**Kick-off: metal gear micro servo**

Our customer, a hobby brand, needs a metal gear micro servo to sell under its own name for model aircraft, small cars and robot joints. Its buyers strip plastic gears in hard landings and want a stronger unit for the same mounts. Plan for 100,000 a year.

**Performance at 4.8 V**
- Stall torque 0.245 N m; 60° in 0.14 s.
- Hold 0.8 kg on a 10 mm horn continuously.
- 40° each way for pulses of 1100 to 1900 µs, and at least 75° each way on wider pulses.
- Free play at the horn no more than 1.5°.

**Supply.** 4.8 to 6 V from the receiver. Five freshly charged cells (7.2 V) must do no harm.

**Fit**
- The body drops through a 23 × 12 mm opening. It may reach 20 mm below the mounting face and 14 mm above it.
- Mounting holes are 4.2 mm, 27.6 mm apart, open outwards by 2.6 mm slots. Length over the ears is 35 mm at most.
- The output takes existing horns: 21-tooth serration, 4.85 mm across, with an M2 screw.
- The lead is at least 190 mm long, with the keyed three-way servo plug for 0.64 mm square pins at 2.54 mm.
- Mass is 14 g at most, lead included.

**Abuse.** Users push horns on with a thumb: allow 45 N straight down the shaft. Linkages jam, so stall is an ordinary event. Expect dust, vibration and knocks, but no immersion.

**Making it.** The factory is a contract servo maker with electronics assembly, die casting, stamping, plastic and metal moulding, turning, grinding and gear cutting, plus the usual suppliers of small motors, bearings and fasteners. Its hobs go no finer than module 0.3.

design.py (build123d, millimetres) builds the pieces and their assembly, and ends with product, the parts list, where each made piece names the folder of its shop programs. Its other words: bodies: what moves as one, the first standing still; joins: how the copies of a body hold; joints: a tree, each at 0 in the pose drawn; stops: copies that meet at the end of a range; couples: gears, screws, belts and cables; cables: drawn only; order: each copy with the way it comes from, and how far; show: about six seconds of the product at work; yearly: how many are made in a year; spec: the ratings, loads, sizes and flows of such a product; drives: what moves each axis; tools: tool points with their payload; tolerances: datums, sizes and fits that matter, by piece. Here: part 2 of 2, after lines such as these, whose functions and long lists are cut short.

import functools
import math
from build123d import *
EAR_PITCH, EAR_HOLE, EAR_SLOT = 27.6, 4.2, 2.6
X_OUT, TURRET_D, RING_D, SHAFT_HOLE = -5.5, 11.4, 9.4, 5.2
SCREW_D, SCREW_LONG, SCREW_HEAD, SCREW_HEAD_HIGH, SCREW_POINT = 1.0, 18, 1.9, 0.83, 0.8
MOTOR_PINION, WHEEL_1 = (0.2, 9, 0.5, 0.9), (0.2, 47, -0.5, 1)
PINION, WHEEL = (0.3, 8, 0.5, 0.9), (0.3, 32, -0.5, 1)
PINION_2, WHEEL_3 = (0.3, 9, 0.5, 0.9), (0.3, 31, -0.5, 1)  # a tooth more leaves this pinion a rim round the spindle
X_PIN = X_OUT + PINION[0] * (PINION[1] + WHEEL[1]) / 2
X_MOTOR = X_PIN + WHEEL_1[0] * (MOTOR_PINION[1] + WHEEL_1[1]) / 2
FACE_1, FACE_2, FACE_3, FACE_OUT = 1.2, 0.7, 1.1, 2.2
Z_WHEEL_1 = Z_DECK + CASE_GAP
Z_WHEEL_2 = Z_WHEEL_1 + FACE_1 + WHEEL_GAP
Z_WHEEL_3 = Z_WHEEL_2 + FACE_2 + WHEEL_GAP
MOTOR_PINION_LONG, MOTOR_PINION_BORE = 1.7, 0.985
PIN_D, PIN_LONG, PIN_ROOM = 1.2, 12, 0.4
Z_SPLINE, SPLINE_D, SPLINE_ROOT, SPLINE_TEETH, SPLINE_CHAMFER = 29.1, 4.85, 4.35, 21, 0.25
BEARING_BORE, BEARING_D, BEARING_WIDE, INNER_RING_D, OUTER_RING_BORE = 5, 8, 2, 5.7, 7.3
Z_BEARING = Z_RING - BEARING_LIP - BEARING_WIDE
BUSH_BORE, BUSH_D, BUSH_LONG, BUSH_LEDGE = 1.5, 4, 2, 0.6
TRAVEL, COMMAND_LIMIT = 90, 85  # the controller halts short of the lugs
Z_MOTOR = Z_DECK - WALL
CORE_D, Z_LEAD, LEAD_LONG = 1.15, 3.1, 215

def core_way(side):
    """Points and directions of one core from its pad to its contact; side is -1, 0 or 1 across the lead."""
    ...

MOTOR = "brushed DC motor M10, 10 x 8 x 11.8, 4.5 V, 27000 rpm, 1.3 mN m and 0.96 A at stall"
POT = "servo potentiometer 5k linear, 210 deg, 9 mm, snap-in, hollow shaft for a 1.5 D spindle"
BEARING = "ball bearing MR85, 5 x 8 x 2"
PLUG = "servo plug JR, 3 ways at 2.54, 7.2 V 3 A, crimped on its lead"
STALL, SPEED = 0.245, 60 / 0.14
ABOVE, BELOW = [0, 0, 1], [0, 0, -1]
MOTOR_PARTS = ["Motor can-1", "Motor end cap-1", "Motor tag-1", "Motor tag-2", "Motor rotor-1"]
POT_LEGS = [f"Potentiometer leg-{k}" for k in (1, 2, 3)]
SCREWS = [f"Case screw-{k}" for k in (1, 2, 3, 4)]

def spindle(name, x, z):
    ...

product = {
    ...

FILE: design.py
    "pieces": {
        "Top cover": {"folder": "top_cover", "material": "PA6-GF30", "finish": "#2b2f2f plastic"},
        "Middle case": {"folder": "middle_case", "material": "PA6-GF30", "finish": "#2b2f2f plastic"},
        "Bottom cover": {"folder": "bottom_cover", "material": "PA6-GF30", "finish": "#2b2f2f plastic"},
        "Label": {"folder": "label", "material": "PET", "finish": "#232626 plastic"},
        "Motor pinion": {"folder": "motor_pinion", "material": "brass C360", "finish": "brass"},
        "Wheel 1": {"folder": "wheel_1", "material": "alloy steel 42CrMo4", "finish": "steel"},
        "Pinion 1": {"folder": "pinion_1", "material": "brass C360", "finish": "brass"},
        "Gear 2": {"folder": "gear_2", "material": "brass C360", "finish": "brass"},
        "Pinion 2": {"folder": "pinion_2", "material": "alloy steel 42CrMo4", "finish": "steel"},
        "Gear 3": {"folder": "gear_3", "material": "alloy steel 42CrMo4", "finish": "steel"},
        "Pinion 3": {"folder": "pinion_3", "material": "alloy steel 42CrMo4", "finish": "steel"},
        "Output spindle": {"folder": "output_spindle", "material": "hardened shaft steel", "finish": "steel"},
        "Output gear": {"folder": "output_gear", "material": "alloy steel 42CrMo4", "finish": "nickel"},
        "Control board": {"folder": "control_board", "material": "FR4", "finish": "green"},
        "Case screw": {"bought": f"TAPPING {SCREW_D:g}x{SCREW_LONG}"},
        "Gear pin": {"bought": f"needle roller {PIN_D} x {PIN_LONG}, hardened and ground", "material": "bearing steel 100Cr6", "finish": "steel", "grams": 0.11},
        "Spindle bush": {"bought": f"sintered bronze bush ISO 2795, {BUSH_BORE} x {BUSH_D} x {BUSH_LONG}, oil filled", "material": "sintered bronze", "finish": "bronze", "grams": 0.14},
        "Bearing outer ring": {"bought": BEARING, "material": "bearing steel 100Cr6", "finish": "steel", "grams": 0.2},
        "Bearing inner ring": {"bought": BEARING, "material": "bearing steel 100Cr6", "finish": "steel", "grams": 0.1},
        "Motor can": {"bought": MOTOR, "material": "steel, nickel plated", "finish": "nickel", "grams": 2.3},
        "Motor end cap": {"bought": MOTOR, "material": "PA6-GF30", "finish": "black plastic", "grams": 0.15},
        "Motor tag": {"bought": MOTOR, "material": "brass, tinned", "finish": "tin", "grams": 0.003},
        "Motor rotor": {"bought": MOTOR, "material": "steel, copper winding", "finish": "copper", "grams": 0.85},
        "Potentiometer": {"bought": POT, "material": "PA6", "finish": "#4fa860 plastic", "grams": 0.4},
        "Potentiometer shaft": {"bought": POT, "material": "acetal (POM)", "finish": "black plastic", "grams": 0.06},
        "Potentiometer leg": {"bought": POT, "material": "brass, tinned", "finish": "tin", "grams": 0.02},
        "Plug housing": {"bought": PLUG, "material": "PA6", "finish": "black plastic", "grams": 0.2},
        "Plug contact": {"bought": PLUG, "material": "brass, gold plated", "finish": "gold", "grams": 0.06},
    },
    "bodies": {
        "frame": ["Middle case-1"],
        "output": ["Output gear-1", "Output spindle-1", "Bearing inner ring-1", "Potentiometer shaft-1"],
        "gear 3": ["Pinion 3-1", "Gear 3-1"],
        "gear 2": ["Pinion 2-1", "Gear 2-1"],
        "gear 1": ["Pinion 1-1", "Wheel 1-1"],
        "rotor": ["Motor rotor-1", "Motor pinion-1"],
    },
    "joins": [
        ["Label-1", "Top cover-1", "glue"],
        ["Motor can-1", "Middle case-1", "glue"],
        ["Potentiometer-1", "Middle case-1", "snap"],
        ["Spindle bush-1", "Middle case-1", "press"],
        ["Gear pin-1", "Middle case-1", "press"],
        ["Gear pin-1", "Top cover-1", "press"],
        ["Bearing outer ring-1", "Top cover-1", "press"],  # on the crush ribs
        ["Output spindle-1", "Output gear-1", "press"],
        ["Motor pinion-1", "Motor rotor-1", "press"],
        ["Wheel 1-1", "Pinion 1-1", "press"],
        ["Gear 2-1", "Pinion 2-1", "press"],
        ["Gear 3-1", "Pinion 3-1", "press"],
        *[[terminal, "Control board-1", "solder"] for terminal in ["Motor tag-1", "Motor tag-2", *POT_LEGS]],
    ],
    "joints": [
        # From stop to stop; pulses of 1100 to 1900 us use 40 deg of it each way
        {**spindle("output", X_OUT, Z_BEARING + BEARING_WIDE / 2), "range": [-TRAVEL, TRAVEL]},
        spindle("gear 3", X_PIN, Z_WHEEL_3 + FACE_3),
        spindle("gear 2", X_OUT, Z_WHEEL_2 + FACE_2),  # it spins free on the spindle, which turns with the output
        spindle("gear 1", X_PIN, Z_WHEEL_1 + FACE_1),
        spindle("rotor", X_MOTOR, Z_MOTOR),
    ],
    "stops": [{"joint": "output", "at": end, "between": ["Output gear-1", "Top cover-1"]} for end in (-TRAVEL, TRAVEL)],
    "couples": [
        {"follows": "gear 3", "drive": "output", "ratio": -WHEEL[1] / PINION[1], "between": ["Pinion 3-1", "Output gear-1"]},
        {"follows": "gear 2", "drive": "gear 3", "ratio": -WHEEL_3[1] / PINION_2[1], "between": ["Pinion 2-1", "Gear 3-1"]},
        {"follows": "gear 1", "drive": "gear 2", "ratio": -WHEEL[1] / PINION[1], "between": ["Pinion 1-1", "Gear 2-1"]},
        {"follows": "rotor", "drive": "gear 1", "ratio": -WHEEL_1[1] / MOTOR_PINION[1], "between": ["Motor pinion-1", "Wheel 1-1"]},
    ],
    # On 4.8 V the motor draws 0.96 A at stall; a third of the stall torque may last. Running, it draws 0.2 A at 24600 rpm.
    "drives": [{"joint": "output", "by": ["Motor can-1", "Motor rotor-1"], "rated": round(STALL / 3, 3), "peak": STALL, "speed": round(SPEED), "brake": False}],
    "tools": [{"on": "Output gear-1", "at": [X_OUT, 0, Z_SPLINE], "payload_kg": 0.8}],
    # Supply: 4.8 to 6 V from the receiver (7.2 V from five full cells), by the red and brown cores (28 AWG) to pads J1;
    #   0.2 A running and 0.96 A at stall on 4.8 V, pulses of 1.4 A on 7.2 V.
    # Logic: 3.3 V, 3 mA, from regulator U2 (18 V in at most), for controller U1, the low gates and the potentiometer.
    # Motor: H-bridge of four MOSFETs (20 V, 2.5 A), its high gates driven from the supply by Q5 and Q6; by two tags soldered into the board.
    #   U1 holds its mean voltage to 5.2 V, keeps it off the stops, and turns it down when it is blocked.
    # Potentiometer: analogue input of U1, by its three legs, soldered into the board.
    # Command pulses: by the orange core and R1 to U1, whose pull-up holds an open line still. It has no brake and no stop button; it stops with its supply or its pulses.
    "cables": [{"d": CORE_D, "finish": colour, "through": core_way(side)}
               for side, colour in ((1, "#5e2f2a plastic"), (0, "#c0242c plastic"), (-1, "#e08a2a plastic"))],
    "order": [
        {"put": ["Middle case-1"]},
        {"put": ["Spindle bush-1"], "from": ABOVE, "travel": 5},
        {"put": ["Gear pin-1"], "from": ABOVE, "travel": 10},
        {"put": ["Potentiometer-1", "Potentiometer shaft-1", *POT_LEGS], "from": BELOW, "travel": 20},
        {"group": "motor", "steps": [{"put": MOTOR_PARTS}, {"put": ["Motor pinion-1"], "from": ABOVE, "travel": 4}]},
        {"put": ["@motor"], "from": BELOW, "travel": 16},
        # The nest's sprung pilot pin stands up through potentiometer and bush. It holds gear 2 in place and the potentiometer's flat at neutral,
        # and gives way to the spindle.
        {"group": "gear 1", "steps": [{"put": ["Pinion 1-1"]}, {"put": ["Wheel 1-1"], "from": BELOW, "travel": 3}]},
        {"put": ["@gear 1"], "from": ABOVE, "travel": 11},
        {"group": "gear 2", "steps": [{"put": ["Pinion 2-1"]}, {"put": ["Gear 2-1"], "from": BELOW, "travel": 4}]},
        {"put": ["@gear 2"], "from": ABOVE, "travel": 11},
        {"group": "gear 3", "steps": [{"put": ["Pinion 3-1"]}, {"put": ["Gear 3-1"], "from": BELOW, "travel": 3}]},
        {"put": ["@gear 3"], "from": ABOVE, "travel": 9},
        # The spindle is pressed in to length, its flat opposite the stop
        {"group": "output", "steps": [{"put": ["Output gear-1"]}, {"put": ["Output spindle-1"], "from": BELOW, "travel": 5}]},
        {"put": ["@output"], "from": ABOVE, "travel": 16},
        {"group": "top", "steps": [{"put": ["Top cover-1"]}, {"put": ["Bearing outer ring-1", "Bearing inner ring-1"], "from": BELOW, "travel": 11}]},
        {"put": ["@top"], "from": ABOVE, "travel": 15},
        {"put": ["Control board-1"], "from": BELOW, "travel": 5},
        {"put": ["Plug housing-1", "Plug contact-1", "Plug contact-2", "Plug contact-3"], "from": ABOVE, "travel": 6},
        {"put": ["Bottom cover-1"], "from": BELOW, "travel": 6},
        {"put": SCREWS, "from": BELOW, "travel": 20},
        {"put": ["Label-1"], "from": ABOVE, "travel": 6},
    ],
    "show": [{"move": {"output": angle}, "seconds": seconds} for angle, seconds in ((40, 0.7), (-40, 1.1), (COMMAND_LIMIT, 1.4), (-COMMAND_LIMIT, 1.8), (0, 1.0))],
    # The two plain bores that drive by their press alone
    "tolerances": {"Motor pinion": {"features": [{"at": [0, 0, MOTOR_PINION_LONG / 2], "size": [0, 0.007]}]},
                   "Output gear": {"features": [{"at": [0, 0, FACE_OUT / 2], "size": [-0.005, 0.017]}]}},
    "spec": {
        "grams": 13,
        "volts": 4.8,
        "mates": [["Output gear-1", "M2"], ["Top cover-1", f"holes {EAR_PITCH}"]],
        # Stall torque, its pull on a 10 mm horn, and a thumb that pushes the horn on
        "loads": [{"joint": "output", "newton_metres": STALL},
                  {"on": "Output gear-1", "newtons": 24.5, "way": [0, 1, 0], "at": [X_OUT, 0, Z_SPLINE]},
                  {"on": "Output gear-1", "newtons": 45, "way": BELOW, "at": [X_OUT, 0, Z_SPLINE]}],
    },
}
